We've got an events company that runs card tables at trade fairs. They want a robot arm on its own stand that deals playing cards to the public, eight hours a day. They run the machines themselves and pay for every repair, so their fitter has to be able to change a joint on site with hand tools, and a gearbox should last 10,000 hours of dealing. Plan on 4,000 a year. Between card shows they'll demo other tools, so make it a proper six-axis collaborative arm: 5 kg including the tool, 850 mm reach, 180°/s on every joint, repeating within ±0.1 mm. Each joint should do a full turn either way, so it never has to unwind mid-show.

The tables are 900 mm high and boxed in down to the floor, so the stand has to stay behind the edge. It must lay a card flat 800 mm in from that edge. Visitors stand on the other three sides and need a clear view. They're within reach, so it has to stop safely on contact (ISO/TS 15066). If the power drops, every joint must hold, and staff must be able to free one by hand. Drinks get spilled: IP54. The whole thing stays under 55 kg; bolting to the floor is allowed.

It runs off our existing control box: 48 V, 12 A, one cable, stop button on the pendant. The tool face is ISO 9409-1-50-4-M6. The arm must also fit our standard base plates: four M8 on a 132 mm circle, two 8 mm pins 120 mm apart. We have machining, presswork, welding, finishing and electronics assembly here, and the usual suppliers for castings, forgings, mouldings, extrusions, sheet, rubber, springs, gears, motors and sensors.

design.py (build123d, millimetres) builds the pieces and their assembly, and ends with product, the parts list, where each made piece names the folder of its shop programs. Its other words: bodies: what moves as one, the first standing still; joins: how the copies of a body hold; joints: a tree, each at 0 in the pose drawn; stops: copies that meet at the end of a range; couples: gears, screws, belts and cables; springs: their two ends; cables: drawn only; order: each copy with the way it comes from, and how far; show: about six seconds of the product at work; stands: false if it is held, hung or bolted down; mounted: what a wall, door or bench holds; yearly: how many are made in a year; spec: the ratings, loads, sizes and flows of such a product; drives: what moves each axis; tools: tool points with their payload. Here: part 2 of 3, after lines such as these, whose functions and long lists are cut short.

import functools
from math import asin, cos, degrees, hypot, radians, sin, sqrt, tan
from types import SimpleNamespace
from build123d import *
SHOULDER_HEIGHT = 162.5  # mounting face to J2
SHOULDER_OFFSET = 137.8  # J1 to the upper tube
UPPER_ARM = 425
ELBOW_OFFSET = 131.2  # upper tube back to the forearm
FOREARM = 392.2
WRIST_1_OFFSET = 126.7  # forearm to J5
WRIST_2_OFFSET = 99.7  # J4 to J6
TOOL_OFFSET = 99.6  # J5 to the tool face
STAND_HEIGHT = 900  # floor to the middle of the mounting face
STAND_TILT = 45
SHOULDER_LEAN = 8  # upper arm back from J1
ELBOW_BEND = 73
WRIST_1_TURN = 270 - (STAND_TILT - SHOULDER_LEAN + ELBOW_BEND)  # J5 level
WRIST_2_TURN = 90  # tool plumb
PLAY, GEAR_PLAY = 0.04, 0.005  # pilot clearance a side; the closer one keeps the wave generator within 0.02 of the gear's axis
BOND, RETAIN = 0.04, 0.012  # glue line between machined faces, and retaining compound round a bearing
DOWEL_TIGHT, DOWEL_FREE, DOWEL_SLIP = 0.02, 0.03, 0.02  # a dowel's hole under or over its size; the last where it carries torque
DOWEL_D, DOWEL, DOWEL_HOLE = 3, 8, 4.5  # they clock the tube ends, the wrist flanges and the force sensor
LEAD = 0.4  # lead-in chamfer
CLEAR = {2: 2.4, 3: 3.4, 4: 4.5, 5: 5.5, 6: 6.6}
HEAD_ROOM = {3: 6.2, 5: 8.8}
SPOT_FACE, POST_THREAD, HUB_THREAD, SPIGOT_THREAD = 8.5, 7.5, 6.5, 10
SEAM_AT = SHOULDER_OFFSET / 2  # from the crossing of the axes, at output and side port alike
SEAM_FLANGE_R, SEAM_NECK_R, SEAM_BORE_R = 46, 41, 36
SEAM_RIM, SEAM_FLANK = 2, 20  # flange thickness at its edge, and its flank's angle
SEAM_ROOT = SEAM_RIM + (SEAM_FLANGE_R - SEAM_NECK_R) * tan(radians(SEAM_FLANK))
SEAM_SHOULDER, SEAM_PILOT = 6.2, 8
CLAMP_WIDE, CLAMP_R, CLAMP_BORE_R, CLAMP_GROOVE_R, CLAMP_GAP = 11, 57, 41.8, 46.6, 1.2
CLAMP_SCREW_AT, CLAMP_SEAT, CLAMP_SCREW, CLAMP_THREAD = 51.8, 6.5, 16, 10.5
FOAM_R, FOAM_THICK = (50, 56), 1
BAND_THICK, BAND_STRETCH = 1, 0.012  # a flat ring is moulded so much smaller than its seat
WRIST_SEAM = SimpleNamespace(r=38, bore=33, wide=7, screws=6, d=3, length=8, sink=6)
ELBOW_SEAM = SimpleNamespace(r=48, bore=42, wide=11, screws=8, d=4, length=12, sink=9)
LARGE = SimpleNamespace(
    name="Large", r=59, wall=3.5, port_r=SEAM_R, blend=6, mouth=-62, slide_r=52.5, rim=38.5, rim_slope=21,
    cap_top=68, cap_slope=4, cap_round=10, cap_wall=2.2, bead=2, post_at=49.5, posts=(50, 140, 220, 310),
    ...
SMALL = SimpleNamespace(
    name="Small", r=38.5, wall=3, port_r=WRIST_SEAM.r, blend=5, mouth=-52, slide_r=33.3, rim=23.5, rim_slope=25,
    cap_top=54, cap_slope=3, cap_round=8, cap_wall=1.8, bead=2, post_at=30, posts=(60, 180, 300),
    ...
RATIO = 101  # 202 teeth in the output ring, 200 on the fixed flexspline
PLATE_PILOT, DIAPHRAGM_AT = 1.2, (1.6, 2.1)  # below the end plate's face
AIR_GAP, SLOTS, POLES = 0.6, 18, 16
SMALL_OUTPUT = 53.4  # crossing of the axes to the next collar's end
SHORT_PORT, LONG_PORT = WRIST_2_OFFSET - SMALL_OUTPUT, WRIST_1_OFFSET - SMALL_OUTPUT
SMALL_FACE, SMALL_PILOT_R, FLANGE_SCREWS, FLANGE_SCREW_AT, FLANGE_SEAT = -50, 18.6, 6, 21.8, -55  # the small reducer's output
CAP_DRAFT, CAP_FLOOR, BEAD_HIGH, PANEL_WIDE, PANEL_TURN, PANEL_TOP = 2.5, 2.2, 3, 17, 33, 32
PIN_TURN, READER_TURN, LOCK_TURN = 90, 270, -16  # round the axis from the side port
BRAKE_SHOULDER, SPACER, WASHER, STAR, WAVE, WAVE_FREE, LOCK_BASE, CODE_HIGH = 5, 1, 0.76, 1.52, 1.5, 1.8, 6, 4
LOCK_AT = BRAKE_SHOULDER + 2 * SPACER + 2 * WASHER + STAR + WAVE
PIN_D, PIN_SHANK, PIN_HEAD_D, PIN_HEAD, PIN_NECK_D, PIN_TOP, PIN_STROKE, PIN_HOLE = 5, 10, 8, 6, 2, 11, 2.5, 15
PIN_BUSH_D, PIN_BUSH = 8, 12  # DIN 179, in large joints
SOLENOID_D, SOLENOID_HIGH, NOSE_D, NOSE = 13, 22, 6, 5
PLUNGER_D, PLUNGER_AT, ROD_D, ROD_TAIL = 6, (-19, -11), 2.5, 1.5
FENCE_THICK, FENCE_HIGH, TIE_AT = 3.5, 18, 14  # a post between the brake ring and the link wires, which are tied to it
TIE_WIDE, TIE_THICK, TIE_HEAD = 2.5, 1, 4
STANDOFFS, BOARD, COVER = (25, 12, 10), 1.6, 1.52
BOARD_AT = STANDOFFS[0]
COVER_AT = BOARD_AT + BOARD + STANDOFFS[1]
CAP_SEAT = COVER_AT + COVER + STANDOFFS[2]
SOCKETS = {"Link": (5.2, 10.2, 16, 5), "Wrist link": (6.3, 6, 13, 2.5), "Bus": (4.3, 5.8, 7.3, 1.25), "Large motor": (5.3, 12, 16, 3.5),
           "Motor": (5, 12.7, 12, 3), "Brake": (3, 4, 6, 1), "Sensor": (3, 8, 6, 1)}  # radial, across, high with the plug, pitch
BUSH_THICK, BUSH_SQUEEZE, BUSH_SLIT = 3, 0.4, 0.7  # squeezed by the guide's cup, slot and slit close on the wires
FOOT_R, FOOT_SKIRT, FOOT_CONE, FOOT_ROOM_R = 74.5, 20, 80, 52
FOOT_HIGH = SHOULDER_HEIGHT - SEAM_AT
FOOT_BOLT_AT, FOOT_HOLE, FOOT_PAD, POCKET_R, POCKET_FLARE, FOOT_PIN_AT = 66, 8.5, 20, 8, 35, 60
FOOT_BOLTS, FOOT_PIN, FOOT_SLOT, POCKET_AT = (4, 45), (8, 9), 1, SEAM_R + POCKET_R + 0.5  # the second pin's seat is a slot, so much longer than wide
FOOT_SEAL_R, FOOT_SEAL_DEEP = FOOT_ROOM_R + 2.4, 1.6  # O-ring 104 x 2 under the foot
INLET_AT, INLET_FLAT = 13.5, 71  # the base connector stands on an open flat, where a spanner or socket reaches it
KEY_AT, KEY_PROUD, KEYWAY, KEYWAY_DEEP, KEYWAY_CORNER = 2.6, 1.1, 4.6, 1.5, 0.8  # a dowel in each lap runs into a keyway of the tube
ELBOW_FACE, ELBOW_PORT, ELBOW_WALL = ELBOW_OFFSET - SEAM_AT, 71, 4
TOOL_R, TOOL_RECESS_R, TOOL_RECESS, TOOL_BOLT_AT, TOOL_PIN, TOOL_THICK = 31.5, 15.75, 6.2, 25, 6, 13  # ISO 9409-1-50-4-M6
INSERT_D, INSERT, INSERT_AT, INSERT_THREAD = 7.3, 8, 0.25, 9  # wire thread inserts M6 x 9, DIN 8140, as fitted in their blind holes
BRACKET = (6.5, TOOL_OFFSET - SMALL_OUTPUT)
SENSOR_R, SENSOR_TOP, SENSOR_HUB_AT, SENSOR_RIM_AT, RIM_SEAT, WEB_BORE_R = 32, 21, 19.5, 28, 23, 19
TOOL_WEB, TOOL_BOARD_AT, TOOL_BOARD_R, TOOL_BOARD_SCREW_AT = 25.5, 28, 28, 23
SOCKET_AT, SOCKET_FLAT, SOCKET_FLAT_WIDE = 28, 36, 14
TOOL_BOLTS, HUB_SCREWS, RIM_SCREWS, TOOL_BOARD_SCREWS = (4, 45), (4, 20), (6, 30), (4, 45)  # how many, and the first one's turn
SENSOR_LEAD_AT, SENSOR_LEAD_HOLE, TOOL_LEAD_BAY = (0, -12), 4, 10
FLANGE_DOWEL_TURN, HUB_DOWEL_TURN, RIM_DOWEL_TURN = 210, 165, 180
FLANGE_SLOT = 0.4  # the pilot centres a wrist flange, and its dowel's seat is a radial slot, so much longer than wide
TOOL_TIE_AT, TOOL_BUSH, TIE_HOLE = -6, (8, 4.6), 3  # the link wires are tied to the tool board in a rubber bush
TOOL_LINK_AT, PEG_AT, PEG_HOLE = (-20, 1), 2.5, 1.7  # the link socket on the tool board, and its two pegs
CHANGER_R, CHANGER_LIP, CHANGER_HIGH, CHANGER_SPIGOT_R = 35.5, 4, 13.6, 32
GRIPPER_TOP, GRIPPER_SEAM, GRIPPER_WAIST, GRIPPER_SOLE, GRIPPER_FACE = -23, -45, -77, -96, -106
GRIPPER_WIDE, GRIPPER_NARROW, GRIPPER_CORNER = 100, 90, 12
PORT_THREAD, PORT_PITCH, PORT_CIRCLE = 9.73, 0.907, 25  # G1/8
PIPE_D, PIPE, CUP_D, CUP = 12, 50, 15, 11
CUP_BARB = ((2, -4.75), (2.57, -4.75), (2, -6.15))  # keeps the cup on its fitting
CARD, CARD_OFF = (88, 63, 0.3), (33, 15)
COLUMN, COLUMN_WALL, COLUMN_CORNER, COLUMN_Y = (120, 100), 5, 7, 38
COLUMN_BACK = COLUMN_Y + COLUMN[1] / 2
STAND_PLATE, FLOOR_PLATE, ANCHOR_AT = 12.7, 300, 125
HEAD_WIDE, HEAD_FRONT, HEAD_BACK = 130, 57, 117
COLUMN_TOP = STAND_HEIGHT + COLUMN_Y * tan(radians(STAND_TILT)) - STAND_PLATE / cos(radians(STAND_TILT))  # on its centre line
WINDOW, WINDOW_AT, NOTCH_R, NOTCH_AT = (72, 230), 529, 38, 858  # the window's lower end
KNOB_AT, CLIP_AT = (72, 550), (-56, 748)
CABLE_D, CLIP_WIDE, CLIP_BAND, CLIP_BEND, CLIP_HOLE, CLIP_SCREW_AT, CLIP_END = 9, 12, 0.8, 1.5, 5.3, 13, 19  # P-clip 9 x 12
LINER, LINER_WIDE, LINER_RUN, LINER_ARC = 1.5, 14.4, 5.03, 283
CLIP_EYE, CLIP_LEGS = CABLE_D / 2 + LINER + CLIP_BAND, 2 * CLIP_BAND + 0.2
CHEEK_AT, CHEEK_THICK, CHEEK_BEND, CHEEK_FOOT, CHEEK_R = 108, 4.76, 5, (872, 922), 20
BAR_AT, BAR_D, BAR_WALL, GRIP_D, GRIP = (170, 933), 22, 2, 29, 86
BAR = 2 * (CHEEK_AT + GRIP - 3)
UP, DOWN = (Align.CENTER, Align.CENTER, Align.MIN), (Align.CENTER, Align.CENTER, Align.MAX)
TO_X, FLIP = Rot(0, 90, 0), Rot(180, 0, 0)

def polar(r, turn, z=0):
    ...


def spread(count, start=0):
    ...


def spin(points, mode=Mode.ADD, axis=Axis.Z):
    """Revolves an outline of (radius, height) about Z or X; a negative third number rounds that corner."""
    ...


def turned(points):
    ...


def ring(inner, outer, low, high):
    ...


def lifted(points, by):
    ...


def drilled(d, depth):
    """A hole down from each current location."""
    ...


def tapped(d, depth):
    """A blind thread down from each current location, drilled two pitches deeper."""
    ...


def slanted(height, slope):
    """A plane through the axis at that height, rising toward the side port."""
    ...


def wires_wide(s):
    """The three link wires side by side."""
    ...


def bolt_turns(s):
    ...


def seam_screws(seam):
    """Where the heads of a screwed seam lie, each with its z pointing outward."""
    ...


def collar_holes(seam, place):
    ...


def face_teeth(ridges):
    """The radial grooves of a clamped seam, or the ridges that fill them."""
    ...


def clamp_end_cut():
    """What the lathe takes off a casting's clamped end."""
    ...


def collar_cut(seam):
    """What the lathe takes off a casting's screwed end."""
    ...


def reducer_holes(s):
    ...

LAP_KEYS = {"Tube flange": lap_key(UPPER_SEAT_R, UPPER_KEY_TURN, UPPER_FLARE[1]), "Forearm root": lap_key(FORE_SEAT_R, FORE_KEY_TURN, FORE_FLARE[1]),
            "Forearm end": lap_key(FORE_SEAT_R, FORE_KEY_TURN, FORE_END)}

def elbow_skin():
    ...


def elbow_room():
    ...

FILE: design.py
def make_elbow():
    with BuildPart() as part:
        add(elbow_skin())
        add(elbow_room(), mode=Mode.SUBTRACT)
        spin(lifted(clamp_end_cut(), ELBOW_FACE), Mode.SUBTRACT)
        add(Pos(0, 0, ELBOW_FACE) * face_teeth(False), mode=Mode.SUBTRACT)
        spin(lifted(collar_cut(ELBOW_SEAM), ELBOW_PORT), Mode.SUBTRACT, Axis.X)
        collar_holes(ELBOW_SEAM, Pos(ELBOW_PORT, 0, 0) * TO_X)
    return part.part


# ================================================================ tool bracket
def tool_housing_outline():
    seam, (low, top) = WRIST_SEAM, BRACKET
    return [(seam.r, low, 2), (seam.r, top - seam.wide), (seam.r - BAND_THICK, top - seam.wide), (seam.r - BAND_THICK, top), (seam.bore, top, LEAD),
            (seam.bore, top - seam.wide), (seam.bore - 1.5, top - seam.wide), (seam.bore - 1.5, TOOL_WEB), (WEB_BORE_R, TOOL_WEB), (WEB_BORE_R, SENSOR_TOP),
            (SENSOR_R, SENSOR_TOP), (SENSOR_R, low, 0.6)]


def make_tool_housing():
    with BuildPart() as part:
        spin(tool_housing_outline())
        collar_holes(WRIST_SEAM, Pos(0, 0, BRACKET[1]))
        with Locations(*[polar(SENSOR_RIM_AT, turn, TOOL_WEB) for turn in spread(*RIM_SCREWS)]):
            drilled(HEAD_ROOM[3], TOOL_WEB - RIM_SEAT)
            drilled(CLEAR[3], 8)
        with Locations(*[polar(TOOL_BOARD_SCREW_AT, turn, TOOL_WEB) for turn in spread(*TOOL_BOARD_SCREWS)]):
            drilled(3, 8)
        with Locations(polar(SENSOR_RIM_AT, RIM_DOWEL_TURN, TOOL_WEB)):
            drilled(DOWEL_D - DOWEL_TIGHT, DOWEL)
        with Locations(Pos(SOCKET_FLAT, 0, SOCKET_AT) * TO_X):  # the flat and M8 x 0.5 for the tool socket
            Box(SOCKET_FLAT_WIDE, 40, 5, align=UP, mode=Mode.SUBTRACT)
            drilled(8, 5.5)
    return part.part


def tool_flange_outline():
    groove = SENSOR_R - 1.6  # O-ring 60 x 2
    return [(TOOL_R, 0, 0.5), (TOOL_R, 7.3), (groove, 7.3), (groove, 9.9), (TOOL_R, 9.9), (TOOL_R, TOOL_THICK, 0.3), (10, TOOL_THICK, LEAD), (10, TOOL_THICK - 2),
            (0, TOOL_THICK - 2), (0, TOOL_RECESS), (TOOL_RECESS_R, TOOL_RECESS), (TOOL_RECESS_R, 0, 0.5)]


def make_tool_flange():
    with BuildPart() as part:
        spin(tool_flange_outline())
        with Locations(*[Pos(polar(TOOL_BOLT_AT, turn)) * FLIP for turn in spread(*TOOL_BOLTS)]):
            tapped(INSERT_D, INSERT_THREAD)
        with Locations(Pos(TOOL_BOLT_AT, 0, 0) * FLIP):
            drilled(TOOL_PIN, TOOL_RECESS)
        with Locations(*[polar(SENSOR_HUB_AT, turn, TOOL_THICK) for turn in spread(*HUB_SCREWS)]):
            tapped(3, HUB_THREAD)
        with Locations(polar(SENSOR_HUB_AT, HUB_DOWEL_TURN, TOOL_THICK)):
            drilled(DOWEL_D - DOWEL_TIGHT, DOWEL / 2)
    return part.part


def make_tool_board():
    with BuildPart() as part:
        Cylinder(TOOL_BOARD_R, BOARD, align=UP)
        with Locations(*[polar(TOOL_BOARD_SCREW_AT, turn, BOARD) for turn in spread(*TOOL_BOARD_SCREWS)]):
            drilled(3.2, BOARD)
        with Locations((*SENSOR_LEAD_AT, BOARD)):
            drilled(SENSOR_LEAD_HOLE, BOARD)
        with Locations((TOOL_BOARD_R, 0, BOARD)):
            drilled(TOOL_LEAD_BAY, BOARD)
        with Locations(*[(TOOL_TIE_AT, side * (TOOL_BUSH[0] + TIE_THICK) / 2, BOARD) for side in (-1, 1)]):
            drilled(TIE_HOLE, BOARD)
        with Locations(Pos(*TOOL_LINK_AT) * Pos(PEG_AT, 0, BOARD)), GridLocations(0, SOCKETS["Wrist link"][3], 1, 2):
            drilled(PEG_HOLE, BOARD)
    return part.part


def make_tool_wire_bush():
    with BuildPart() as part:
        with BuildSketch():
            RectangleRounded(*TOOL_BUSH, 0.5, rotation=90)
            SlotOverall(wires_wide(SMALL), SMALL.link_wire, rotation=90, mode=Mode.SUBTRACT)
            Rectangle(TOOL_BUSH[1], BUSH_SLIT, align=(Align.MAX, Align.CENTER), mode=Mode.SUBTRACT)
        extrude(amount=BUSH_THICK)
    return part.part


# ================================================================ pedestal
def make_column():
    front = Plane.XZ.offset(COLUMN[1] / 2)
    with BuildPart() as part:
        with BuildSketch(Plane.XY.offset(STAND_PLATE)):
            RectangleRounded(*COLUMN, COLUMN_CORNER)
            RectangleRounded(COLUMN[0] - 2 * COLUMN_WALL, COLUMN[1] - 2 * COLUMN_WALL, COLUMN_CORNER - COLUMN_WALL, mode=Mode.SUBTRACT)
        extrude(amount=COLUMN_TOP + COLUMN[1])
        split(bisect_by=Plane(Pos(0, 0, COLUMN_TOP) * Rot(STAND_TILT, 0, 0)), keep=Keep.BOTTOM)
        with BuildSketch(front):
            with Locations((0, WINDOW_AT)):
                SlotOverall(WINDOW[1], WINDOW[0], rotation=90)
            with Locations((0, NOTCH_AT + NOTCH_R)):
                SlotCenterToCenter(2 * NOTCH_R, 2 * NOTCH_R, rotation=90)
        extrude(amount=-COLUMN_WALL, mode=Mode.SUBTRACT)
        with Locations(Pos(-COLUMN[0] / 2, KNOB_AT[0] - COLUMN_Y, KNOB_AT[1]) * Rot(0, -90, 0)):
            drilled(5, COLUMN_WALL)
        with Locations(Pos(CLIP_AT[0] + CLIP_SCREW_AT, COLUMN[1] / 2, CLIP_AT[1]) * Rot(-90, 0, 0)):
            drilled(5, COLUMN_WALL)
    return part.part


def make_floor_plate():
    with BuildPart() as part:
        with BuildSketch():
            RectangleRounded(FLOOR_PLATE, FLOOR_PLATE, 25)
            with GridLocations(2 * ANCHOR_AT, 2 * ANCHOR_AT, 2, 2):
                Circle(7, mode=Mode.SUBTRACT)  # M12 floor anchors
        extrude(amount=STAND_PLATE)
    return part.part


def make_head_plate():
    with BuildPart() as part:
        with BuildSketch():
            with Locations((0, HEAD_BACK / 2)):
                RectangleRounded(HEAD_WIDE, HEAD_BACK, 6)
            Circle(FOOT_R)
        extrude(amount=-STAND_PLATE)
        split(bisect_by=Plane.ZX.offset(-HEAD_FRONT))
        with Locations(*[polar(FOOT_BOLT_AT, turn) for turn in spread(*FOOT_BOLTS)]):
            drilled(8, STAND_PLATE)
        with Locations((-FOOT_PIN_AT, 0), (FOOT_PIN_AT, 0)):
            drilled(FOOT_PIN[0] - DOWEL_TIGHT, FOOT_PIN[1])  # blind, over the column's weld
            with Locations((0, 0, -FOOT_PIN[1])):  # the drill's point
                Cone(0, FOOT_PIN[0] / 2 - 0.1, 0.3 * FOOT_PIN[0], align=DOWN, mode=Mode.SUBTRACT)
    return part.part


def cheek_outline():
    """A cheek from the column's back: its foot, and the two points where its edges meet the round end."""
    centre, start, points = (BAR_AT[0] - COLUMN_BACK, BAR_AT[1]), 2 * (CHEEK_THICK + CHEEK_BEND), []
    for z, side in zip(CHEEK_FOOT, (1, -1)):
        u, v = start - centre[0], z - centre[1]
        along, across = CHEEK_R**2 / (u * u + v * v), side * CHEEK_R * sqrt(u * u + v * v - CHEEK_R**2) / (u * u + v * v)
        points.append([(0, z), (start, z), (centre[0] + along * u - across * v, centre[1] + along * v + across * u)])
    return [*points[0], *points[1][::-1]], centre


def make_handle_bracket():
    outline, centre = cheek_outline()
    with BuildPart() as part:
        with BuildSketch(Plane.XY.offset(CHEEK_FOOT[0])):
            with Locations((0, 100)):
                RectangleRounded(2 * CHEEK_AT, 200, CHEEK_BEND + CHEEK_THICK)
                RectangleRounded(2 * (CHEEK_AT - CHEEK_THICK), 200 - 2 * CHEEK_THICK, CHEEK_BEND, mode=Mode.SUBTRACT)
        extrude(amount=100)
        with BuildSketch(Plane.YZ):
            Polygon(*outline, align=None)
            with Locations(centre):
                Circle(CHEEK_R)
                Circle(BAR_D / 2 + 0.15, mode=Mode.SUBTRACT)
        extrude(amount=CHEEK_AT + 1, both=True, mode=Mode.INTERSECT)
    return part.part


def make_handlebar():
    return turned(ring(BAR_D / 2 - BAR_WALL, BAR_D / 2, -BAR / 2, BAR / 2))


# ================================================================ bought: reducers, motors, bearings, brakes, encoders, all
def race(s):
    """The vee of the crossed roller bearing, from below."""
    z = s.ring_top - 2 - 1.4 * s.roller
    return [(s.race_r, z - s.roller), (s.race_r - s.roller, z), (s.race_r, z + s.roller)]


def outer_ring(s):
    """With the row of crossed rollers as one ridge, and a recess for the lip seal."""
    with BuildPart() as part:
        spin([(s.race_r + 0.3, s.ring_top), (s.gear_r - PLAY, s.ring_top), (s.gear_r - PLAY, s.ring_under, LEAD), (s.race_r + 3, s.ring_under),
              (s.race_r + 3, s.ring_under + 4), (s.race_r + 0.3, s.ring_under + 4), *[(r + 0.04, z) for r, z in race(s)]])
        reducer_holes(s)
        with Locations(*[Rot(0, 0, READER_TURN) * Pos(s.bolt_at - 1, y, s.ring_under) * FLIP for y in (-5.5, 5.5)]):
            drilled(2, 5.5)
    return part.part


def lip_seal(s):
    r, z = s.race_r, s.ring_under
    return turned([(r + 3, z + 0.2), (r + 3, z + 4), (r + 2.2, z + 4), (r + 2, z + 1.2), (r + 1.2, z + 1.2), (r + 0.7, z + 3.6), (r, z + 3.2), (r + 0.5, z + 0.2)])


def flexspline(s):
    """A hat: rim, diaphragm and thin sleeve, with its teeth as a plain band; its maker centres the rim on the outer ring."""
    top, under = (s.plate_under - z for z in DIAPHRAGM_AT)
    with BuildPart() as part:
        spin([(s.gear_r - 0.3, s.plate_under), (s.gear_r - 0.3, s.ring_top), (s.race_r + 2, s.ring_top), (s.race_r + 2, under),
              (s.pitch_r - 0.4, under), (s.pitch_r - 0.4, s.mesh[1] + 1), (s.pitch_r - 0.05, s.mesh[1]), (s.pitch_r - 0.05, s.mesh[0]),
              (s.pitch_r - 0.8, s.mesh[0]), (s.pitch_r - 0.8, top), (s.race_r + 2, top), (s.race_r + 2, s.plate_under)])
        reducer_holes(s)
    return part.part


def wave_generator(s):
    r, (low, high) = s.pitch_r - 0.85, s.mesh
    with BuildPart() as part:
        spin([(s.cam_r, low, 0.5), (r, low), (r, high), (s.cam_r, high)])
        for z in (low, high - 1.5):
            spin(ring(0.84 * r, 0.95 * r, z, z + 1.5), Mode.SUBTRACT)
    return part.part


def output_top(s):
    """Inner race and internal teeth, the part that both sizes share."""
    return [*race(s), (s.race_r, s.ring_top - 1.5), (s.pitch_r + 0.8, s.ring_top - 1.5), (s.pitch_r + 0.8, s.mesh[1] + 1), (s.pitch_r, s.mesh[1]), (s.pitch_r, s.mesh[0] - 0.5)]


def make_large_output_ring():
    """The bearing's lip has a bore of 63.2, and lets the wave generator's long axis of 62.5 pass."""
    s = LARGE
    seat, lip = s.low_bearing[1] / 2 + RETAIN, s.low_at + s.low_bearing[2]
    with BuildPart() as part:
        spin([*lifted([(seat, -SEAM_PILOT, LEAD), (SEAM_BORE_R - PLAY, -SEAM_PILOT, 0.6), (SEAM_BORE_R - PLAY, 0), (SEAM_FLANGE_R, 0), (SEAM_FLANGE_R, SEAM_RIM), (SEAM_NECK_R, SEAM_ROOT)], -SEAM_AT),
              *output_top(s), (s.pitch_r, lip + 3), (seat - 0.9, lip + 3), (seat - 0.9, lip, 0.2), (seat, lip)])
        add(Pos(0, 0, -SEAM_AT) * face_teeth(True))
    return part.part


def make_small_output_ring():
    s = SMALL
    with BuildPart() as part:
        spin([(SMALL_PILOT_R, SMALL_FACE, 0.5), (s.race_r, SMALL_FACE, LEAD), *output_top(s), (SMALL_PILOT_R, s.mesh[0] - 0.5)])
        with Locations(*[Pos(polar(FLANGE_SCREW_AT, turn, SMALL_FACE)) * FLIP for turn in spread(FLANGE_SCREWS)]):
            drilled(3, 7)
        with BuildSketch(Plane.XY.offset(SMALL_FACE)):
            with Locations(Rot(0, 0, FLANGE_DOWEL_TURN) * Pos(FLANGE_SCREW_AT, 0)):
                SlotCenterToCenter(FLANGE_SLOT, DOWEL_D + DOWEL_SLIP)
        extrude(amount=DOWEL_HOLE, mode=Mode.SUBTRACT)
    return part.part


def stator(s):
    with BuildPart() as part:
        spin([(s.gap_r, s.stack[0]), (s.stator_r, s.stack[0]), (s.stator_r, s.stack[1], LEAD), (s.gap_r, s.stack[1])])
        with PolarLocations(s.gap_r, SLOTS):
            Box(2.4, 1.2, 60, mode=Mode.SUBTRACT)  # slot mouths
    return part.part


def windings(s):
    """The end turns above and below the stack."""
    inner, outer = s.gap_r + 1.3, s.stator_r - s.stator_rim - 0.5
    with BuildPart() as part:
        for z, way in zip(s.stack, (-1, 1)):
            spin([(inner, z), (outer, z), (outer, z + way * s.winding, 1), (inner, z + way * s.winding, 1)])
            with Locations((0, 0, z + way * s.winding)), PolarLocations((inner + outer) / 2, SLOTS):
                Box(outer - inner + 2, 0.8, 1.6, mode=Mode.SUBTRACT)  # between the coils
    return part.part


def rotor(s):
    with BuildPart() as part:
        spin(ring(s.rotor_r, s.gap_r - AIR_GAP, s.stack[0] - 2, s.stack[1] + 2))
        with PolarLocations(s.gap_r - AIR_GAP, POLES):
            Box(5, 0.5, 60, mode=Mode.SUBTRACT)  # between the magnets
    return part.part


def bearing_ring(size, outer):
    """One ring of a thin ball bearing; the outer one takes the balls and shields."""
    bore, outside, wide = size[0] / 2, size[1] / 2, size[2]
    between = bore + 0.36 * (outside - bore)
    if outer:
        return turned([(between + 0.05, 0), (outside, 0, 0.3), (outside, wide, 0.3), (between + 0.05, wide)])
    return turned([(bore, 0, 0.3), (between, 0), (between, wide), (bore, wide, 0.3)])


def wave_spring(s):
    rise = (WAVE + 0.08 - s.wave_thick) / 2
    rims = [Edge.make_spline([polar(r, turn, rise * (1 + cos(radians(s.waves * turn))) - 0.04) for turn in spread(8 * s.waves)], periodic=True) for r in (s.tail_r + 0.2, s.washer_r)]
    with BuildPart() as part:
        extrude(Face.make_surface_from_curves(*rims), amount=s.wave_thick, dir=(0, 0, 1))
    return part.part


def output_reader(s):
    with BuildPart() as part:
        with BuildSketch(Plane.XY.offset(s.ring_under)):
            Rectangle(s.gear_r, 16, align=(Align.MIN, Align.CENTER))
            Circle(s.gear_r - 0.5, mode=Mode.INTERSECT)
            Circle(s.race_r + 2.5, mode=Mode.SUBTRACT)
            with Locations((s.bolt_at - 1, -5.5), (s.bolt_at - 1, 5.5)):
                Circle(1.1, mode=Mode.SUBTRACT)
        extrude(amount=-4.5)
    return part.part


def make_large_outer_ring():
    return outer_ring(LARGE)


def make_small_outer_ring():
    return outer_ring(SMALL)


def make_large_lip_seal():
    return lip_seal(LARGE)


def make_small_lip_seal():
    return lip_seal(SMALL)


def make_large_flexspline():
    return flexspline(LARGE)


def make_small_flexspline():
    return flexspline(SMALL)


def make_large_wave_generator():
    return wave_generator(LARGE)


def make_small_wave_generator():
    return wave_generator(SMALL)


def make_large_stator():
    return stator(LARGE)


def make_small_stator():
    return stator(SMALL)


def make_large_windings():
    return windings(LARGE)


def make_small_windings():
    return windings(SMALL)


def make_large_rotor():
    return rotor(LARGE)


def make_small_rotor():
    return rotor(SMALL)


def make_large_output_bearing_outer():
    return bearing_ring(LARGE.low_bearing, True)


def make_small_output_bearing_outer():
    return bearing_ring(SMALL.low_bearing, True)


def make_large_output_bearing_inner():
    return bearing_ring(LARGE.low_bearing, False)


def make_small_output_bearing_inner():
    return bearing_ring(SMALL.low_bearing, False)


def make_large_motor_bearing_outer():
    return bearing_ring(LARGE.top_bearing, True)


def make_small_motor_bearing_outer():
    return bearing_ring(SMALL.top_bearing, True)


def make_large_motor_bearing_inner():
    return bearing_ring(LARGE.top_bearing, False)


def make_small_motor_bearing_inner():
    return bearing_ring(SMALL.top_bearing, False)


def make_large_spacer():
    return turned(ring(LARGE.tail_r, LARGE.washer_r, 0, SPACER))


def make_small_spacer():
    return turned(ring(SMALL.tail_r, SMALL.washer_r, 0, SPACER))


def make_large_wave_spring():
    return wave_spring(LARGE)


def make_small_wave_spring():
    return wave_spring(SMALL)


def make_large_motor_encoder_ring():
    return turned(ring(*LARGE.code_r, 0, CODE_HIGH))


def make_small_motor_encoder_ring():
    return turned(ring(*SMALL.code_r, 0, CODE_HIGH))


def make_large_output_encoder_ring():
    return turned(ring(LARGE.race_r + BOND, LARGE.race_r + 2, *LARGE.track))


def make_small_output_encoder_ring():
    return turned(ring(SMALL.race_r + BOND, SMALL.race_r + 2, *SMALL.track))


def make_large_output_encoder_reader():
    return output_reader(LARGE)


def make_small_output_encoder_reader():
    return output_reader(SMALL)


def make_motor_encoder_reader():
    with BuildPart() as part:
        Box(6, 9, 2.6, align=DOWN)
    return part.part


def make_brake_solenoid():
    """Its top face is z = 0; the plunger's chamber leaves it the pin's stroke."""
    rod, chamber, low, high = ROD_D / 2 + 0.05, PLUNGER_D / 2 + 0.05, PLUNGER_AT[0], PLUNGER_AT[1] + PIN_STROKE
    return turned([(rod, NOSE), (NOSE_D / 2, NOSE, LEAD), (NOSE_D / 2, 0), (SOLENOID_D / 2, 0, 0.3), (SOLENOID_D / 2, -SOLENOID_HIGH, 0.3),
                   (rod, -SOLENOID_HIGH), (rod, low), (chamber, low), (chamber, high), (rod, high)])


def make_solenoid_plunger():
    """Its tail stands out over the cover plate: with the cap off, a finger on it frees the brake."""
    tip, tail, (low, high) = PIN_TOP - COVER_AT, NOSE + ROD_TAIL, PLUNGER_AT
    return turned([(0, tip), (ROD_D / 2, tip), (ROD_D / 2, low), (PLUNGER_D / 2, low), (PLUNGER_D / 2, high), (ROD_D / 2, high), (ROD_D / 2, tail, 0.3), (0, tail)])


def make_solenoid_nut():  # ISO 4035
    with BuildPart() as part:
        with BuildSketch():
            RegularPolygon(5, 6, major_radius=False)
            Circle(NOSE_D / 2, mode=Mode.SUBTRACT)
        extrude(amount=3)
        spin([(0, 0), (6, 0, 1), (6, 3, 1), (0, 3)], Mode.INTERSECT)
    return part.part


def make_brake_pin_bush():
    return turned([(PIN_D / 2, -PIN_BUSH), (PIN_BUSH_D / 2, -PIN_BUSH, LEAD), (PIN_BUSH_D / 2, 0), (PIN_D / 2, 0, LEAD)])


def cable_tie(long, wide):
    """Drawn tight round a bundle of that section, with its head toward +y."""
    with BuildPart() as part:
        with BuildSketch():
            RectangleRounded(long + 2 * TIE_THICK, wide + 2 * TIE_THICK, TIE_THICK)
            Rectangle(long, wide, mode=Mode.SUBTRACT)
        extrude(amount=TIE_WIDE / 2, both=True)
        with Locations(((long - TIE_HEAD) / 2, (wide + TIE_HEAD) / 2)):
            Box(TIE_HEAD, TIE_HEAD, TIE_HEAD)
    return part.part


def make_large_cable_tie():
    return cable_tie(FENCE_THICK + LARGE.link_wire, wires_wide(LARGE) + 1)


def make_small_cable_tie():
    return cable_tie(FENCE_THICK + SMALL.link_wire, wires_wide(SMALL) + 1)


def make_tool_cable_tie():
    return cable_tie(BOARD + TOOL_BUSH[1] - BUSH_SQUEEZE, TOOL_BUSH[0])


def socket_and_plug(kind):
    """A board socket with its keyed plug pushed in from above."""
    deep, wide, high, _ = SOCKETS[kind]
    with BuildPart() as part:
        Box(deep, wide, 0.72 * high, align=UP)
        Box(deep - 0.8, wide - 0.8, high, align=UP)
        with Locations((deep / 2, 0, 0.4 * high)):
            Box(1.2, wide / 3, 0.5 * high, align=UP)  # latch and key
    return part.part


def make_link_connector():
    return socket_and_plug("Link")


def make_wrist_link_connector():
    return socket_and_plug("Wrist link")


def make_bus_connector():
    return socket_and_plug("Bus")


def make_large_motor_connector():
    return socket_and_plug("Large motor")


def make_motor_connector():
    return socket_and_plug("Motor")


def make_brake_connector():
    return socket_and_plug("Brake")


def make_sensor_connector():
    return socket_and_plug("Sensor")


def side_socket(long, wide, high, plug):
    """A board socket whose plug goes in from +x, and stands so far out of it."""
    with BuildPart() as part:
        Box(long, wide, high, align=UP)
        with Locations((plug, 0, 0.4)):
            Box(long, wide - 0.8, high - 0.8, align=UP)
    return part.part


def make_tool_link_connector():
    return side_socket(11, 6, 4.4, 4.5)


def make_tool_bus_connector():
    return side_socket(5, 5.8, 4.3, 2)


def make_tool_lead_connector():
    return side_socket(5, 15.8, 4.3, 2)


# ================================================================ bought: force sensor, plugs, changer and gripper
def make_force_sensor():
    with BuildPart() as part:
        spin([(0, TOOL_THICK - 1.5), (10 - PLAY, TOOL_THICK - 1.5, LEAD), (10 - PLAY, TOOL_THICK), (23, TOOL_THICK), (23, SENSOR_TOP - 0.5), (0, SENSOR_TOP - 0.5)])  # hub
        spin([(25, TOOL_THICK + 0.5), (SENSOR_R - PLAY, TOOL_THICK + 0.5), (SENSOR_R - PLAY, SENSOR_TOP, 0.6), (25, SENSOR_TOP)])  # rim
        with Locations((0, 0, (TOOL_THICK + SENSOR_TOP) / 2)), PolarLocations(24, 4, 65):
            Box(4, 5, 5)  # measuring beams
        with Locations(*[polar(SENSOR_HUB_AT, turn, SENSOR_TOP) for turn in spread(*HUB_SCREWS)]):
            drilled(6, 5)
            drilled(CLEAR[3], 10)
        with Locations(*[polar(SENSOR_RIM_AT, turn, SENSOR_TOP) for turn in spread(*RIM_SCREWS)]):
            drilled(3, 10)
        with Locations(Pos(polar(SENSOR_HUB_AT, HUB_DOWEL_TURN, TOOL_THICK)) * FLIP):
            drilled(DOWEL_D + DOWEL_SLIP, DOWEL_HOLE)
        with Locations(polar(SENSOR_RIM_AT, RIM_DOWEL_TURN, SENSOR_TOP)):
            drilled(DOWEL_D + DOWEL_SLIP, DOWEL_HOLE)
    return part.part


def make_board_spacer():
    return turned(ring(1.6, 3, 0, TOOL_BOARD_AT - TOOL_WEB))


def o_ring(bore, cord):
    with BuildPart() as part:
        Torus((bore + cord) / 2, cord / 2)
    return part.part


def make_tool_seal():
    return o_ring(60, 2)


def make_foot_seal():
    return o_ring(2 * FOOT_ROOM_R, 2)


def panel_socket(thread, depth, flats, nose):
    with BuildPart() as part:
        Cylinder(thread / 2, depth, align=DOWN)
        Cylinder(thread / 2, nose, align=UP)
        with BuildSketch():
            RegularPolygon(flats / 2, 6, major_radius=False)
        extrude(amount=nose / 3)
        with Locations((thread / 2 - 1.5, 0, nose)):
            Box(1.5, 1.5, 3, align=DOWN, mode=Mode.SUBTRACT)  # keyway
    return part.part


def make_tool_socket():
    return panel_socket(8, 4.5, 10, 7.5)


def make_base_socket():
    return panel_socket(16, 20, 18, 12)


def make_tool_plug():
    """Angled; the lead leaves toward -y."""
    with BuildPart() as part:
        spin([(4, 3), (5, 3), (5, 10), (4.2, 10), (4.2, 19, 1.5), (0, 19), (0, 7.5), (4, 7.5)])
        with Locations(Pos(0, 0, 14.5) * Rot(90, 0, 0)):
            Cone(4, 3, 22, align=UP)
        with Locations((2.5, 0, 7.5)):
            Box(1.5, 1.5, 3, align=DOWN)  # key
    return part.part


def make_base_plug():
    return turned([(8, 5), (10, 5), (10, 18), (8.5, 18), (8.5, 38), (5.5, 48), (0, 48), (0, 12), (8, 12)])


def make_changer_plate():
    with BuildPart() as part:
        spin([(0, 3), (TOOL_RECESS_R - PLAY, 3, LEAD), (TOOL_RECESS_R - PLAY, 0), (CHANGER_R, 0, 1), (CHANGER_R, -CHANGER_LIP),
              (CHANGER_SPIGOT_R, -CHANGER_LIP), (CHANGER_SPIGOT_R, -CHANGER_HIGH, 0.8), (0, -CHANGER_HIGH)])
        with Locations(*[polar(TOOL_BOLT_AT, turn) for turn in spread(*TOOL_BOLTS)]):
            drilled(CLEAR[6], CHANGER_HIGH)
            with Locations((0, 0, -7)):
                drilled(10.6, CHANGER_HIGH)
        with Locations((TOOL_BOLT_AT, 0)):
            drilled(TOOL_PIN - DOWEL_TIGHT, 4.5)
    return part.part


def make_changer_ring():
    return turned([(CHANGER_SPIGOT_R, -CHANGER_LIP, 0.6), (CHANGER_R, -CHANGER_LIP), (CHANGER_R, GRIPPER_TOP), (0, GRIPPER_TOP), (0, -CHANGER_HIGH - 0.4), (CHANGER_SPIGOT_R, -CHANGER_HIGH - 0.4)])


def changer_boss(size, z):
    with BuildPart() as part:
        with Locations((CHANGER_R, 0, z)):
            Box(2 * size[0], *size[1:])
        fillet(part.edges(), 1.2)
        Cylinder(CHANGER_R, 100, mode=Mode.SUBTRACT)
    return part.part


def make_changer_button():
    return changer_boss((4, 12, 8), -16)


def make_changer_terminal():
    return changer_boss((16, 24, 13), -11)


def gripper_body(rows, less=0):
    """A loft through rounded squares, (height, width, corner)."""
    with BuildPart() as body:
        for z, wide, corner in rows:
            with BuildSketch(Plane.XY.offset(z)):
                RectangleRounded(wide - 2 * less, wide - 2 * less, corner - less)
        loft()
    return body.part


def make_gripper_cover():
    with BuildPart() as part:
        for less, mode in ((0, Mode.ADD), (2.5, Mode.SUBTRACT)):
            high = GRIPPER_TOP - GRIPPER_SEAM - less
            rows = [(GRIPPER_SEAM + high * sin(radians(turn)) / sin(radians(75)), GRIPPER_WIDE - 34 * (1 - cos(radians(turn))), GRIPPER_CORNER + 14 * (1 - cos(radians(turn)))) for turn in range(0, 76, 15)]
            add(gripper_body(rows, less), mode=mode)
    return part.part


def make_gripper_case():
    waist = GRIPPER_WAIST - GRIPPER_SEAM
    rows = [(z, wide, GRIPPER_CORNER) for z, wide in ((GRIPPER_SEAM, GRIPPER_WIDE), (GRIPPER_SEAM + waist / 3, GRIPPER_WIDE - 2), (GRIPPER_SEAM + 2 * waist / 3, GRIPPER_NARROW + 4),
                                                    (GRIPPER_WAIST, GRIPPER_NARROW + 1), ((GRIPPER_WAIST + GRIPPER_SOLE) / 2, GRIPPER_NARROW), (GRIPPER_SOLE, GRIPPER_NARROW))]
    with BuildPart() as part:
        add(gripper_body(rows))
        add(gripper_body(rows, 2), mode=Mode.SUBTRACT)
    return part.part


def make_gripper_manifold():
    with BuildPart() as part:
        add(gripper_body([(GRIPPER_SOLE, GRIPPER_NARROW, GRIPPER_CORNER), (GRIPPER_FACE, GRIPPER_NARROW - 8, GRIPPER_CORNER)]))
        with Locations((0, 0, GRIPPER_SOLE), *[polar(PORT_CIRCLE, turn, GRIPPER_SOLE) for turn in spread(6)]):
            drilled(PORT_THREAD, 12)
    return part.part


def make_vacuum_pump():  # valve block, diaphragm head and motor
    with BuildPart() as part:
        with Locations((0, 0, GRIPPER_SOLE)):
            Box(70, 66, 10, align=UP)
            with Locations((-18, 0, 10)):
                Box(30, 40, 42, align=UP)
            with Locations(Pos(-3, 0, 34) * TO_X):
                Cylinder(15, 38, align=UP)
    return part.part


def make_port_plug():
    with BuildPart() as part:
        spin([(0, -6), (PORT_THREAD / 2, -6, 0.5), (PORT_THREAD / 2, 0), (7, 0), (7, 3, 0.6), (0, 3)])
        key_socket(5, 3, 4)
    return part.part


def make_extension_pipe():
    return turned([(2, 7), (PORT_THREAD / 2, 7, 0.5), (PORT_THREAD / 2, 0), (PIPE_D / 2, 0), (PIPE_D / 2, -PIPE, 0.6), (2.5, -PIPE), (2.5, 7 - PIPE), (2, 7 - PIPE)])


def make_cup_fitting():
    with BuildPart() as part:
        spin([(0, 4.5), (2.5, 4.5, 0.4), (2.5, 0), (2, 0), *CUP_BARB, (2, -6.5), (0, -6.5)])
        with BuildSketch():
            RegularPolygon(4, 6, major_radius=False)
        extrude(amount=-3)
        Cylinder(1, 20, mode=Mode.SUBTRACT)
    return part.part


def make_suction_cup():
    return turned([(2, -3), (3.6, -3), (3.6, -5.8), (5.9, -7.2), (CUP_D / 2, 0.4 - CUP), (CUP_D / 2, -CUP), (CUP_D / 2 - 1, -CUP), (5, 1.8 - CUP), (2, 1.8 - CUP), *CUP_BARB[::-1]])


def make_playing_card():
    with BuildPart() as part:
        with BuildSketch():
            RectangleRounded(CARD[0], CARD[1], 3)
        extrude(amount=-CARD[2])
    return part.part


def make_grip():
    return turned([(BAR_D / 2 - 0.2, 0), (GRIP_D / 2, 0, 1), (GRIP_D / 2, GRIP, 2), (0, GRIP), (0, GRIP - 3), (BAR_D / 2 - 0.2, GRIP - 3)])


def make_column_knob():
    return turned([(0, -5), (2.5, -5, 0.5), (2.5, 0), (5, 0), (5, 6), (9, 8), (9, 16, 2), (0, 16)])


def make_cable_clip():
    """A P-clip's band: its lower leg lies on z = 0, and the cable runs along y through its eye."""
    r, bend, upper = CLIP_EYE - CLIP_BAND / 2, CLIP_BEND + CLIP_BAND / 2, CLIP_LEGS - CLIP_BAND / 2
    fall = degrees(asin((CLIP_EYE - upper - bend) / (r + bend)))
    knee = (r + bend) * cos(radians(fall))
    with BuildPart() as part:
        with BuildLine(Plane.XZ) as path:
            Line((CLIP_END, CLIP_BAND / 2), (0, CLIP_BAND / 2))
            CenterArc((0, CLIP_EYE), r, -90, -270 - fall)
            CenterArc((knee, upper + bend), bend, 180 - fall, 90 + fall)
            Line((knee, upper), (CLIP_END, upper))
        with BuildSketch(Plane(origin=(CLIP_END, 0, CLIP_BAND / 2), x_dir=(0, 1, 0), z_dir=(-1, 0, 0))):
            Rectangle(CLIP_WIDE, CLIP_BAND)
        sweep(path=path.line)
        with Locations((CLIP_SCREW_AT, 0)):
            Cylinder(CLIP_HOLE / 2, 10, mode=Mode.SUBTRACT)
        fillet(part.edges().filter_by(Axis.Z).group_by(Axis.X)[-1], 0.4 * CLIP_WIDE)
    return part.part


def make_clip_liner():
    with BuildPart() as part:
        with BuildSketch(Plane.YZ) as channel:  # it grips the band's edges
            with Locations((0, LINER / 2)):
                Rectangle(LINER_WIDE, LINER + 2 * CLIP_BAND)
            with Locations((0, CLIP_BAND / 2)):
                Rectangle(CLIP_WIDE + 0.1, CLIP_BAND + 0.1, mode=Mode.SUBTRACT)
            with Locations((0, -0.5)):
                Rectangle(CLIP_WIDE - 4, 1.2, mode=Mode.SUBTRACT)
        extrude(amount=LINER_RUN)
        revolve(channel.sketch, axis=Axis((0, 0, CLIP_EYE), (0, 1, 0)), revolution_arc=LINER_ARC)
        split(bisect_by=Plane.XY)
    return part.part

# ================================================================ bought: fasteners
def key_socket(flats, top, depth):
    with BuildSketch(Plane.XY.offset(top)) as hexagon:
        RegularPolygon(flats / 2, 6, major_radius=False)
    extrude(hexagon.sketch, amount=-depth, mode=Mode.SUBTRACT)


def screw(d, length, head, flats):
    """head: its outline from the shank to the top."""
    top = head[-1][1]
    with BuildPart() as part:
        spin([(0, -length), (d / 2, -length, 0.12 * d), *head, (0, top)])
        key_socket(flats, top, 0.4 * d)
    return part.part


def cap_screw(d, length):  # ISO 4762
    across, flats = {2: (3.8, 1.5), 3: (5.5, 2.5), 4: (7, 3), 5: (8.5, 4), 6: (10, 5), 8: (13, 6)}[d]
    return screw(d, length, [(d / 2, 0), (across / 2, 0), (across / 2, d, 0.1 * d)], flats)


def button_screw(d, length):  # ISO 7380
    return screw(d, length, [(d / 2, 0), (0.95 * d, 0), (0.95 * d, 0.08 * d), (0.85 * d, 0.22 * d), (0.4 * d, 0.55 * d)], 0.5 * d + 0.5)


def sunk_screw(seam):  # ISO 14581 at the wrist, ISO 10642 at the elbow
    return screw(seam.d, seam.length, [(seam.d / 2, (seam.d - seam.sink) / 2), (seam.sink / 2 - 0.2, -0.2), (seam.sink / 2 - 0.2, 0)], 2.5)


def make_clip_washer():  # ISO 7089
    return turned(ring(2.65, 5, 0, 1))


def make_thread_insert():
    return turned(ring(3, INSERT_D / 2, 0, INSERT))


def make_sealing_screw():  # its O-ring lies in a groove under the head
    return button_screw(3, 6)


def dowel(d, length):  # ISO 2338
    return turned([(0, 0), (d / 2, 0, d / 10), (d / 2, length, d / 10), (0, length)])


def standoff(length):  # M3, male and female
    with BuildPart() as part:
        with BuildSketch():
            RegularPolygon(2.75, 6, major_radius=False, rotation=30)
        extrude(amount=length)
        spin([(0, -6), (1.5, -6, 0.3), (1.5, 0), (0, 0)])
        with Locations((0, 0, length)):
            drilled(3, 6)
    return part.part


# ================================================================ the chain of frames
BASE = Pos(0, 0, STAND_HEIGHT) * Rot(STAND_TILT, 0, 0)
J1 = BASE * Pos(0, 0, SHOULDER_HEIGHT) * Rot(0, 0, 180)
J2 = J1 * Pos(SHOULDER_OFFSET, 0, 0) * TO_X * Rot(0, 0, 180 + SHOULDER_LEAN)
J3 = J2 * Pos(UPPER_ARM, 0, 0) * Rot(0, 0, 180)
ELBOW = J2 * Pos(UPPER_ARM, 0, -ELBOW_OFFSET) * Rot(0, 0, -ELBOW_BEND)
J4 = ELBOW * Pos(FOREARM, 0, 0) * Rot(0, 180, 0)
J5 = J4 * Pos(0, 0, -WRIST_1_OFFSET) * Rot(0, 0, WRIST_1_TURN) * Rot(0, -90, 0)
J6 = J5 * Pos(0, 0, -WRIST_2_OFFSET) * Rot(0, 0, WRIST_2_TURN) * Rot(0, -90, 0)
TOOL = J6 * Pos(0, 0, -TOOL_OFFSET) * Rot(0, 0, 180)
PORT = Pos(SEAM_AT, 0, 0) * TO_X
FOOT_SEAM, ELBOW_CLAMP = BASE * Pos(0, 0, FOOT_HIGH), ELBOW * Pos(0, 0, ELBOW_FACE)
ELBOW_COLLAR, J4_COLLAR, J5_COLLAR, J6_COLLAR = (frame * Pos(port, 0, 0) * TO_X for frame, port in ((ELBOW, ELBOW_PORT), (J4, SHORT_PORT), (J5, LONG_PORT), (J6, SHORT_PORT)))
TOOL_COLLAR = TOOL * Pos(0, 0, BRACKET[1])

# Each joint: its size and housing, where it stands, the link that carries it, the link on its output, and where that output stands.
JOINTS = [SimpleNamespace(name=name, s=s, housing=shell, at=at, link=link, out_link=out_link, rides=name in ("base", "shoulder"),
                          out=seam * Pos(0, 0, SEAM_AT if s is LARGE else SMALL_OUTPUT))
          for name, s, shell, at, link, out_link, seam in (
              ("base", LARGE, "Large housing", J1, "shoulder link", "pedestal", FOOT_SEAM),
              ("shoulder", LARGE, "Large housing", J2, "upper arm", "shoulder link", J1 * PORT),
              ("elbow", LARGE, "Large housing", J3, "upper arm", "forearm", ELBOW_CLAMP),
              ("wrist 1", SMALL, "Small housing", J4, "forearm", "wrist 1 link", J5_COLLAR),
              ("wrist 2", SMALL, "Long housing", J5, "wrist 1 link", "wrist 2 link", J6_COLLAR),
              ("wrist 3", SMALL, "Small housing", J6, "wrist 2 link", "tool", TOOL_COLLAR))]

# ================================================================ where each copy goes, what joins it, and in what order
# Every screw and standoff that isn't pre-coated goes in with threadlocker; the joins leave that out
# Torques: clamps 4 N m, wrist seams 0.9, reducers and flanges 1.3 (M3) or 3 (M4), caps and boards 0.4, tool 8, foot 20.
places, bodies = {}, {"pedestal": []}
joins, order, joints, couples, drives, springs, stops, cables = [], [], [], [], [], [], [], []


def put(piece, body, place):
    """Places a copy, and gives its name."""
    places.setdefault(piece, []).append(place)
    bodies.setdefault(body, []).append(f"{piece}-{len(places[piece])}")
    return bodies[body][-1]


def point(frame, *xyz):
    return [round(v, 4) for v in (frame * Pos(*xyz)).position]


def way(frame, *xyz):
    return [round(v, 7) for v in ((frame * Pos(*xyz)).position - frame.position).normalized()]


def step(what, frame, side, travel):
    """An assembly step from +z (side 1) or -z (side -1) of a frame."""
    return {"put": [what] if isinstance(what, str) else list(what), "from": way(frame, 0, 0, side), "travel": travel}


def group(name, first, *steps):
    order.append({"group": name, "steps": [{"put": [first] if isinstance(first, str) else list(first)}, *steps]})
    return "@" + name


def dowelled(copy, body, face, proud=DOWEL / 2):
    """Presses a dowel into a copy's face, and gives the two as a group."""
    pin = put(f"Dowel {DOWEL_D}x{DOWEL}", body, face * Pos(0, 0, proud - DOWEL))
    joins.append([pin, copy, "press"])
    return group(copy + " with dowel", copy, step(pin, face, 1, 30))


def socket_place(s, name):
    inward = 2.5 if name == "encoder" else 0
    return Rot(0, 0, s.sockets[name][0]) * Pos(s.socket_at - inward, 0, s.deck + BOARD_AT + BOARD)


def build_gear(j):
    """Reducer, shaft, bearings, end plate, rotor and output encoder."""
    s, at, n, spins = j.s, j.at, j.s.name + " ", j.name + " rotor"
    outer, spline, seal = (put(n + piece, j.link, at) for piece in ("outer ring", "flexspline", "lip seal"))
    j.ring, cam = put(n + "output ring", j.out_link, j.out), put(n + "wave generator", spins, at)
    j.shaft, j.rotor, plate = put(n + "shaft", spins, at), put(n + "rotor", spins, at), put(n + "end plate", j.link, at)
    low = [put(n + "output bearing " + part, body, at * Pos(0, 0, s.low_at)) for part, body in (("inner", spins), ("outer", j.out_link))]
    top = [put(n + "motor bearing " + part, body, at * Pos(0, 0, s.top_at)) for part, body in (("inner", spins), ("outer", j.link))]
    track, turned_to = put(n + "output encoder ring", j.out_link, j.out), at * Rot(0, 0, READER_TURN)
    reader = put(n + "output encoder reader", j.link, turned_to)
    screws = [put("Screw M2x8", j.link, turned_to * Pos(s.bolt_at - 1, y, s.ring_under - 4.5) * FLIP) for y in (-5.5, 5.5)]
    j.low_bearing = low[1]
    # Glue is retaining compound on bearings and rotor, and epoxy on the stator, the encoder ring and in the tubes.
    joins.extend([[low[0], j.shaft, "press"], [top[0], j.shaft, "press"], [cam, j.shaft, "press"], [top[1], plate, "glue"], [j.rotor, j.shaft, "glue"]])
    # The output ring turns the same way as the motor. Where the housing rides on its own output, it turns against its motor.
    couples.append({"follows": spins, "drive": j.name, "ratio": -RATIO if j.rides else RATIO, "between": [cam, spline if j.rides else j.ring], "unit": True})
    shaft = group(j.name + " shaft", j.shaft, step(cam, at, 1, 100), step(low, at, -1, 15))  # the cam is pressed on by its hub
    end = group(j.name + " end plate", plate, step(top, at, -1, 15))
    return group(j.name + " gear", [outer, spline, seal, j.ring, track], step(shaft, at, -1, 115), step(end, at, 1, 70), step(j.rotor, at, 1, 55),
                 step(reader, turned_to * TO_X, 1, 20), step(screws, at, -1, 25))


def build_joint(j):
    """One joint module, ready to be clamped or screwed to its neighbours."""
    s, at, n, spins, pin_body = j.s, j.at, j.s.name + " ", j.name + " rotor", j.name + " brake pin"
    deck = at * Pos(0, 0, s.deck)
    gear = build_gear(j)
    j.shell, iron, copper = put(j.housing, j.link, at), put(n + "stator", j.link, at), put(n + "windings", j.link, at)
    bolts = [put(f"Screw M{s.bolt_d}x{s.bolt_length}", j.link, at * Pos(polar(s.bolt_at, turn, s.ring_under)) * FLIP) for turn in bolt_turns(s)]
    slide = put(n + "slide ring", j.link, at * Pos(0, 0, s.mouth))
    steps = [step([iron, copper], at, -1, 80), step(gear, at, -1, 100), step(bolts, at, -1, 65), step(slide, at, -1, 25)]
    j.flange = j.ring
    if s is SMALL:
        j.flange = put("Wrist flange", j.out_link, j.out)
        screws = [put("Screw M3x10", j.out_link, j.out * Pos(polar(FLANGE_SCREW_AT, turn, FLANGE_SEAT)) * FLIP) for turn in spread(FLANGE_SCREWS)]
        flange = dowelled(j.flange, j.out_link, j.out * Pos(polar(FLANGE_SCREW_AT, FLANGE_DOWEL_TURN, SMALL_FACE)))
        steps += [step(flange, at, -1, 20), step(screws, at, -1, 20)]

    # The brake: the spring lifts the pin's head between the lugs; with power on, the solenoid holds it down.
    # At full speed the head rises through the ring in 3 ms, and the next lug comes after 5.3 ms or more.
    # The ring's arms and hub then take up its own energy as springs.
    # The locking ring is set until the brake ring slips at 1.47 N m (0.23 in small joints). That is 149 N m (23) at the joint:
    #   under the reducer's peak, and over the 113 N m (10.2) of the loaded arm.
    post = deck * Pos(polar(s.pin_at, PIN_TURN))
    spring, pin = put("Brake spring", j.link, post * Pos(0, 0, -PIN_HOLE)), put("Brake pin", pin_body, post)
    if s is LARGE:
        pin_seat = put("Brake pin bush", j.link, post)
        joins.append([pin_seat, j.shell, "press"])
        steps.insert(0, step(pin_seat, at, 1, 70))
    steps += [step(spring, at, 1, 70), step(pin, at, 1, 70)]
    z, stack = BRAKE_SHOULDER, []
    for piece, thick in (("spacer", SPACER), ("friction washer", WASHER), ("brake ring", STAR), ("friction washer", WASHER), ("spacer", SPACER), ("wave spring", WAVE)):
        stack.append(put(n + piece, spins, deck * Pos(0, 0, z)))
        z += thick
    locked = deck * Rot(0, 0, LOCK_TURN)
    lock, code = put(n + "locking ring", spins, locked * Pos(0, 0, LOCK_AT)), put(n + "motor encoder ring", spins, deck * Pos(0, 0, LOCK_AT + LOCK_BASE))
    grub = put("Set screw M3x4", spins, locked * Pos(s.tail_r - PLAY + 4, 0, LOCK_AT + LOCK_BASE / 2) * TO_X)
    steps += [*(step(copy, at, 1, 60) for copy in (*stack, lock, code)), step(grub, locked * TO_X, 1, 10)]

    # Board, cable guide and cover plate on columns of standoffs
    levels = [[put(f"Standoff M3x{length}", j.link, deck * Rot(0, 0, turn) * Pos(s.post_at, 0, z)) for turn in s.posts] for length, z in zip(STANDOFFS, (0, BOARD_AT + BOARD, COVER_AT + COVER))]
    board = put(n + "drive board", j.link, deck * Pos(0, 0, BOARD_AT))
    sockets = [put(piece + " connector", j.link, at * socket_place(s, name)) for name, (_, piece) in s.sockets.items()]
    reader = put("Motor encoder reader", j.link, deck * Pos(sum(s.code_r) / 2, 0, BOARD_AT))
    guide, cover = put(n + "cable guide", j.link, at), put(n + "cover plate", j.link, deck * Pos(0, 0, COVER_AT))
    bush = put(n + "wire bush", j.link, deck * Pos(0, 0, BOARD_AT + BOARD + s.guide_wall))
    solenoid, plunger = put("Brake solenoid", j.link, post * Pos(0, 0, COVER_AT)), put("Solenoid plunger", pin_body, post * Pos(0, 0, COVER_AT))
    held = put("Solenoid nut", j.link, post * Pos(0, 0, COVER_AT + COVER))
    tie = put(n + "cable tie", j.link, deck * Pos(s.riser_at - FENCE_THICK / 2, 0, TIE_AT))
    fitted_board = group(j.name + " board", board, step(sockets, at, 1, 15), step(reader, at, -1, 15))
    fitted_cover = group(j.name + " cover", cover, step([solenoid, plunger], at, -1, 15), step(held, at, 1, 15))
    steps += [step(copy, at, 1, travel) for copy, travel in ((levels[0], 70), (fitted_board, 50), (levels[1], 40), (guide, 150), (fitted_cover, 50), (levels[2], 30))]
    steps.append({"put": [tie], "in_place": "tied"})

    gasket = put(n + "cap gasket", j.link, at * slanted(s.rim, s.rim_slope).location)
    lid = put(n + "cap", j.link, at)
    screws = [put("Sealing screw", j.link, deck * Pos(polar(s.post_at, turn, CAP_SEAT + CAP_FLOOR))) for turn in s.posts]
    j.closing = [step(bush, at, 1, 40), step(gasket, at, 1, 60), step(lid, at, 1, 60), step(screws, at, 1, 25)]

    joins.extend([[iron, j.shell, "glue"], [tie, j.shell, "tie"], [bush, guide, "press"], [j.low_bearing, j.flange, "glue"], [code, lock, "glue"], *([copy, board, "solder"] for copy in (*sockets, reader))])
    on, moves = (j.out_link, j.link) if j.rides else (j.link, j.out_link)
    line = {"at": point(at, 0, 0, 0), "axis": way(at, 0, 0, 1)}
    joints.insert(JOINTS.index(j), {"name": j.name, "type": "hinge", "on": on, "moves": moves, **line, "range": [-360 - j.turned, 360 - j.turned]})
    joints.append({"name": spins, "type": "hinge", "on": j.link, "moves": spins, **line})
    joints.append({"name": pin_body, "type": "slide", "on": j.link, "moves": pin_body, "at": point(post, 0, 0, 0), "axis": line["axis"], "range": [0, PIN_STROKE], "holds_by": [solenoid, plunger]})  # only while it is powered
    stops.extend({"joint": pin_body, "at": end, "between": [plunger, solenoid]} for end in (0, PIN_STROKE))
    springs.append({"copy": spring, "from": [j.link, point(post, 0, 0, -PIN_HOLE)], "to": [pin_body, point(post, 0, 0, -PIN_SHANK)]})
    # Rated is the reducer's torque for its life at 2000 rpm; it may carry 108 N m (11 in small joints) as the average of a cycle.
    # The motor's own rating drives 100 N m (20), and holds 125 (25). The payload counts the gripper; its full 5 kg hold to 70 mm off the tool face.
    drives.append({"joint": j.name, "by": [iron, j.rotor], "rated": s.rated, "peak": s.peak, "speed": 180, "brake": True})
    return group(j.name + " joint", j.shell, *steps)


flat_rings = []


def close_clamp(seam, body, grooved, ridged):
    halves = []
    for piece, place in (("Tapped clamp half", seam * Rot(0, 0, 180)), ("Bored clamp half", seam)):
        half, foam = put(piece, body, place), put("Clamp seal", body, place * Pos(0, 0, -CLAMP_WIDE / 2 - FOAM_THICK))
        joins.extend([[foam, half, "glue"], [half, grooved, "clamp"], [half, ridged, "clamp"]])
        halves.append(step(group(half + " with seal", half, step(foam, place, -1, 10)), place * Rot(-90, 0, 0), 1, 65))
    across = seam * Rot(-90, 0, 0)
    screws = [put(f"Screw M5x{CLAMP_SCREW}", body, across * Pos(x, 0, CLAMP_SEAT)) for x in (-CLAMP_SCREW_AT, CLAMP_SCREW_AT)]
    order.extend([*halves, step(screws, across, 1, 45)])
    flat_rings.append(put("Large flat ring", body, seam * Pos(0, 0, CLAMP_WIDE / 2)))


def close_collar(seam, collar, body, shell):
    screw_name, ring_name = ("Sunk screw M3x8", "Small flat ring") if seam is WRIST_SEAM else ("Sunk screw M4x12", "Elbow flat ring")
    order.extend(step(put(screw_name, body, collar * head), collar * head, 1, 15) for head in seam_screws(seam))
    flat_rings.append(put(ring_name, body, collar))
    joins.append([flat_rings[-1], shell, "press"])  # stretched on


def build_pedestal():
    here, left, back = Pos(0, 0, 0), Rot(0, -90, 0), Rot(-90, 0, 0)
    on = lambda piece, place: put(piece, "pedestal", place)
    floor, column, head = on("Floor plate", Pos(0, COLUMN_Y, 0)), on("Column", Pos(0, COLUMN_Y, 0)), on("Head plate", BASE)
    bracket, bar = on("Handle bracket", Pos(0, COLUMN_BACK, 0)), on("Handlebar", Pos(0, *BAR_AT) * TO_X)
    grips = [on("Grip", Pos(0, *BAR_AT) * side * Pos(0, 0, CHEEK_AT)) for side in (left, TO_X)]
    knob = on("Column knob", Pos(-COLUMN[0] / 2, *KNOB_AT) * left)
    clip_at = Pos(CLIP_AT[0], COLUMN_BACK, CLIP_AT[1]) * back
    clip = [on("Cable clip", clip_at), on("Clip liner", clip_at)]
    washer, clip_screw = on("Clip washer", clip_at * Pos(CLIP_SCREW_AT, 0, CLIP_LEGS)), on("Button screw M5x8", clip_at * Pos(CLIP_SCREW_AT, 0, CLIP_LEGS + 1))
    pins = [on("Dowel 8x16", BASE * Pos(x, 0, -9)) for x in (-FOOT_PIN_AT, FOOT_PIN_AT)]
    seal = on("Foot seal", BASE * Pos(0, 0, FOOT_SEAL_DEEP / 2))
    foot, inlet = on("Foot", BASE), BASE * Pos(0, INLET_FLAT, INLET_AT) * back
    sealed_foot = group("foot", foot, step(seal, BASE, -1, 10))  # the O-ring sticks in its rebate with grease
    bolts = [on("Screw M8x30", BASE * Pos(polar(FOOT_BOLT_AT, turn, FOOT_PAD))) for turn in spread(*FOOT_BOLTS)]
    connector = [on("Base socket", inlet), on("Base plug", inlet)]
    # MIG fillet welds; the grips are rubber, and are pushed on.
    joins.extend([[column, floor, "weld"], [head, column, "weld"], [bracket, column, "weld"], [bar, bracket, "weld"], *([grip, bar, "press"] for grip in grips), *([pin, head, "press"] for pin in pins)])
    order.extend([{"put": [floor]}, step(column, here, 1, 30), step(head, BASE, 1, 30), step(bracket, back, 1, 30), step(bar, left, 1, 320),
                  step(grips[0], left, 1, 90), step(grips[1], left, -1, 90), step(knob, left, 1, 15), *(step(copy, back, 1, 15) for copy in (clip, washer, clip_screw)),
                  step(pins, BASE, 1, 20), step(sealed_foot, BASE, 1, 30), step(bolts, BASE, 1, 100), step(connector, inlet, 1, 30)])
    return foot


def bonded_tube(name, body, frame, start, ends):
    tube = put(name, body, frame * Pos(start, 0, 0) * TO_X)
    flanges = [put(piece, body, place) for piece, place in ends]
    joins.extend([flange, tube, "glue"] for flange in flanges)
    return group(name.lower(), tube, *(step(dowelled(flange, body, place * LAP_KEYS[piece], KEY_PROUD), place, -1, 35) for flange, (piece, place) in zip(flanges, ends))), flanges
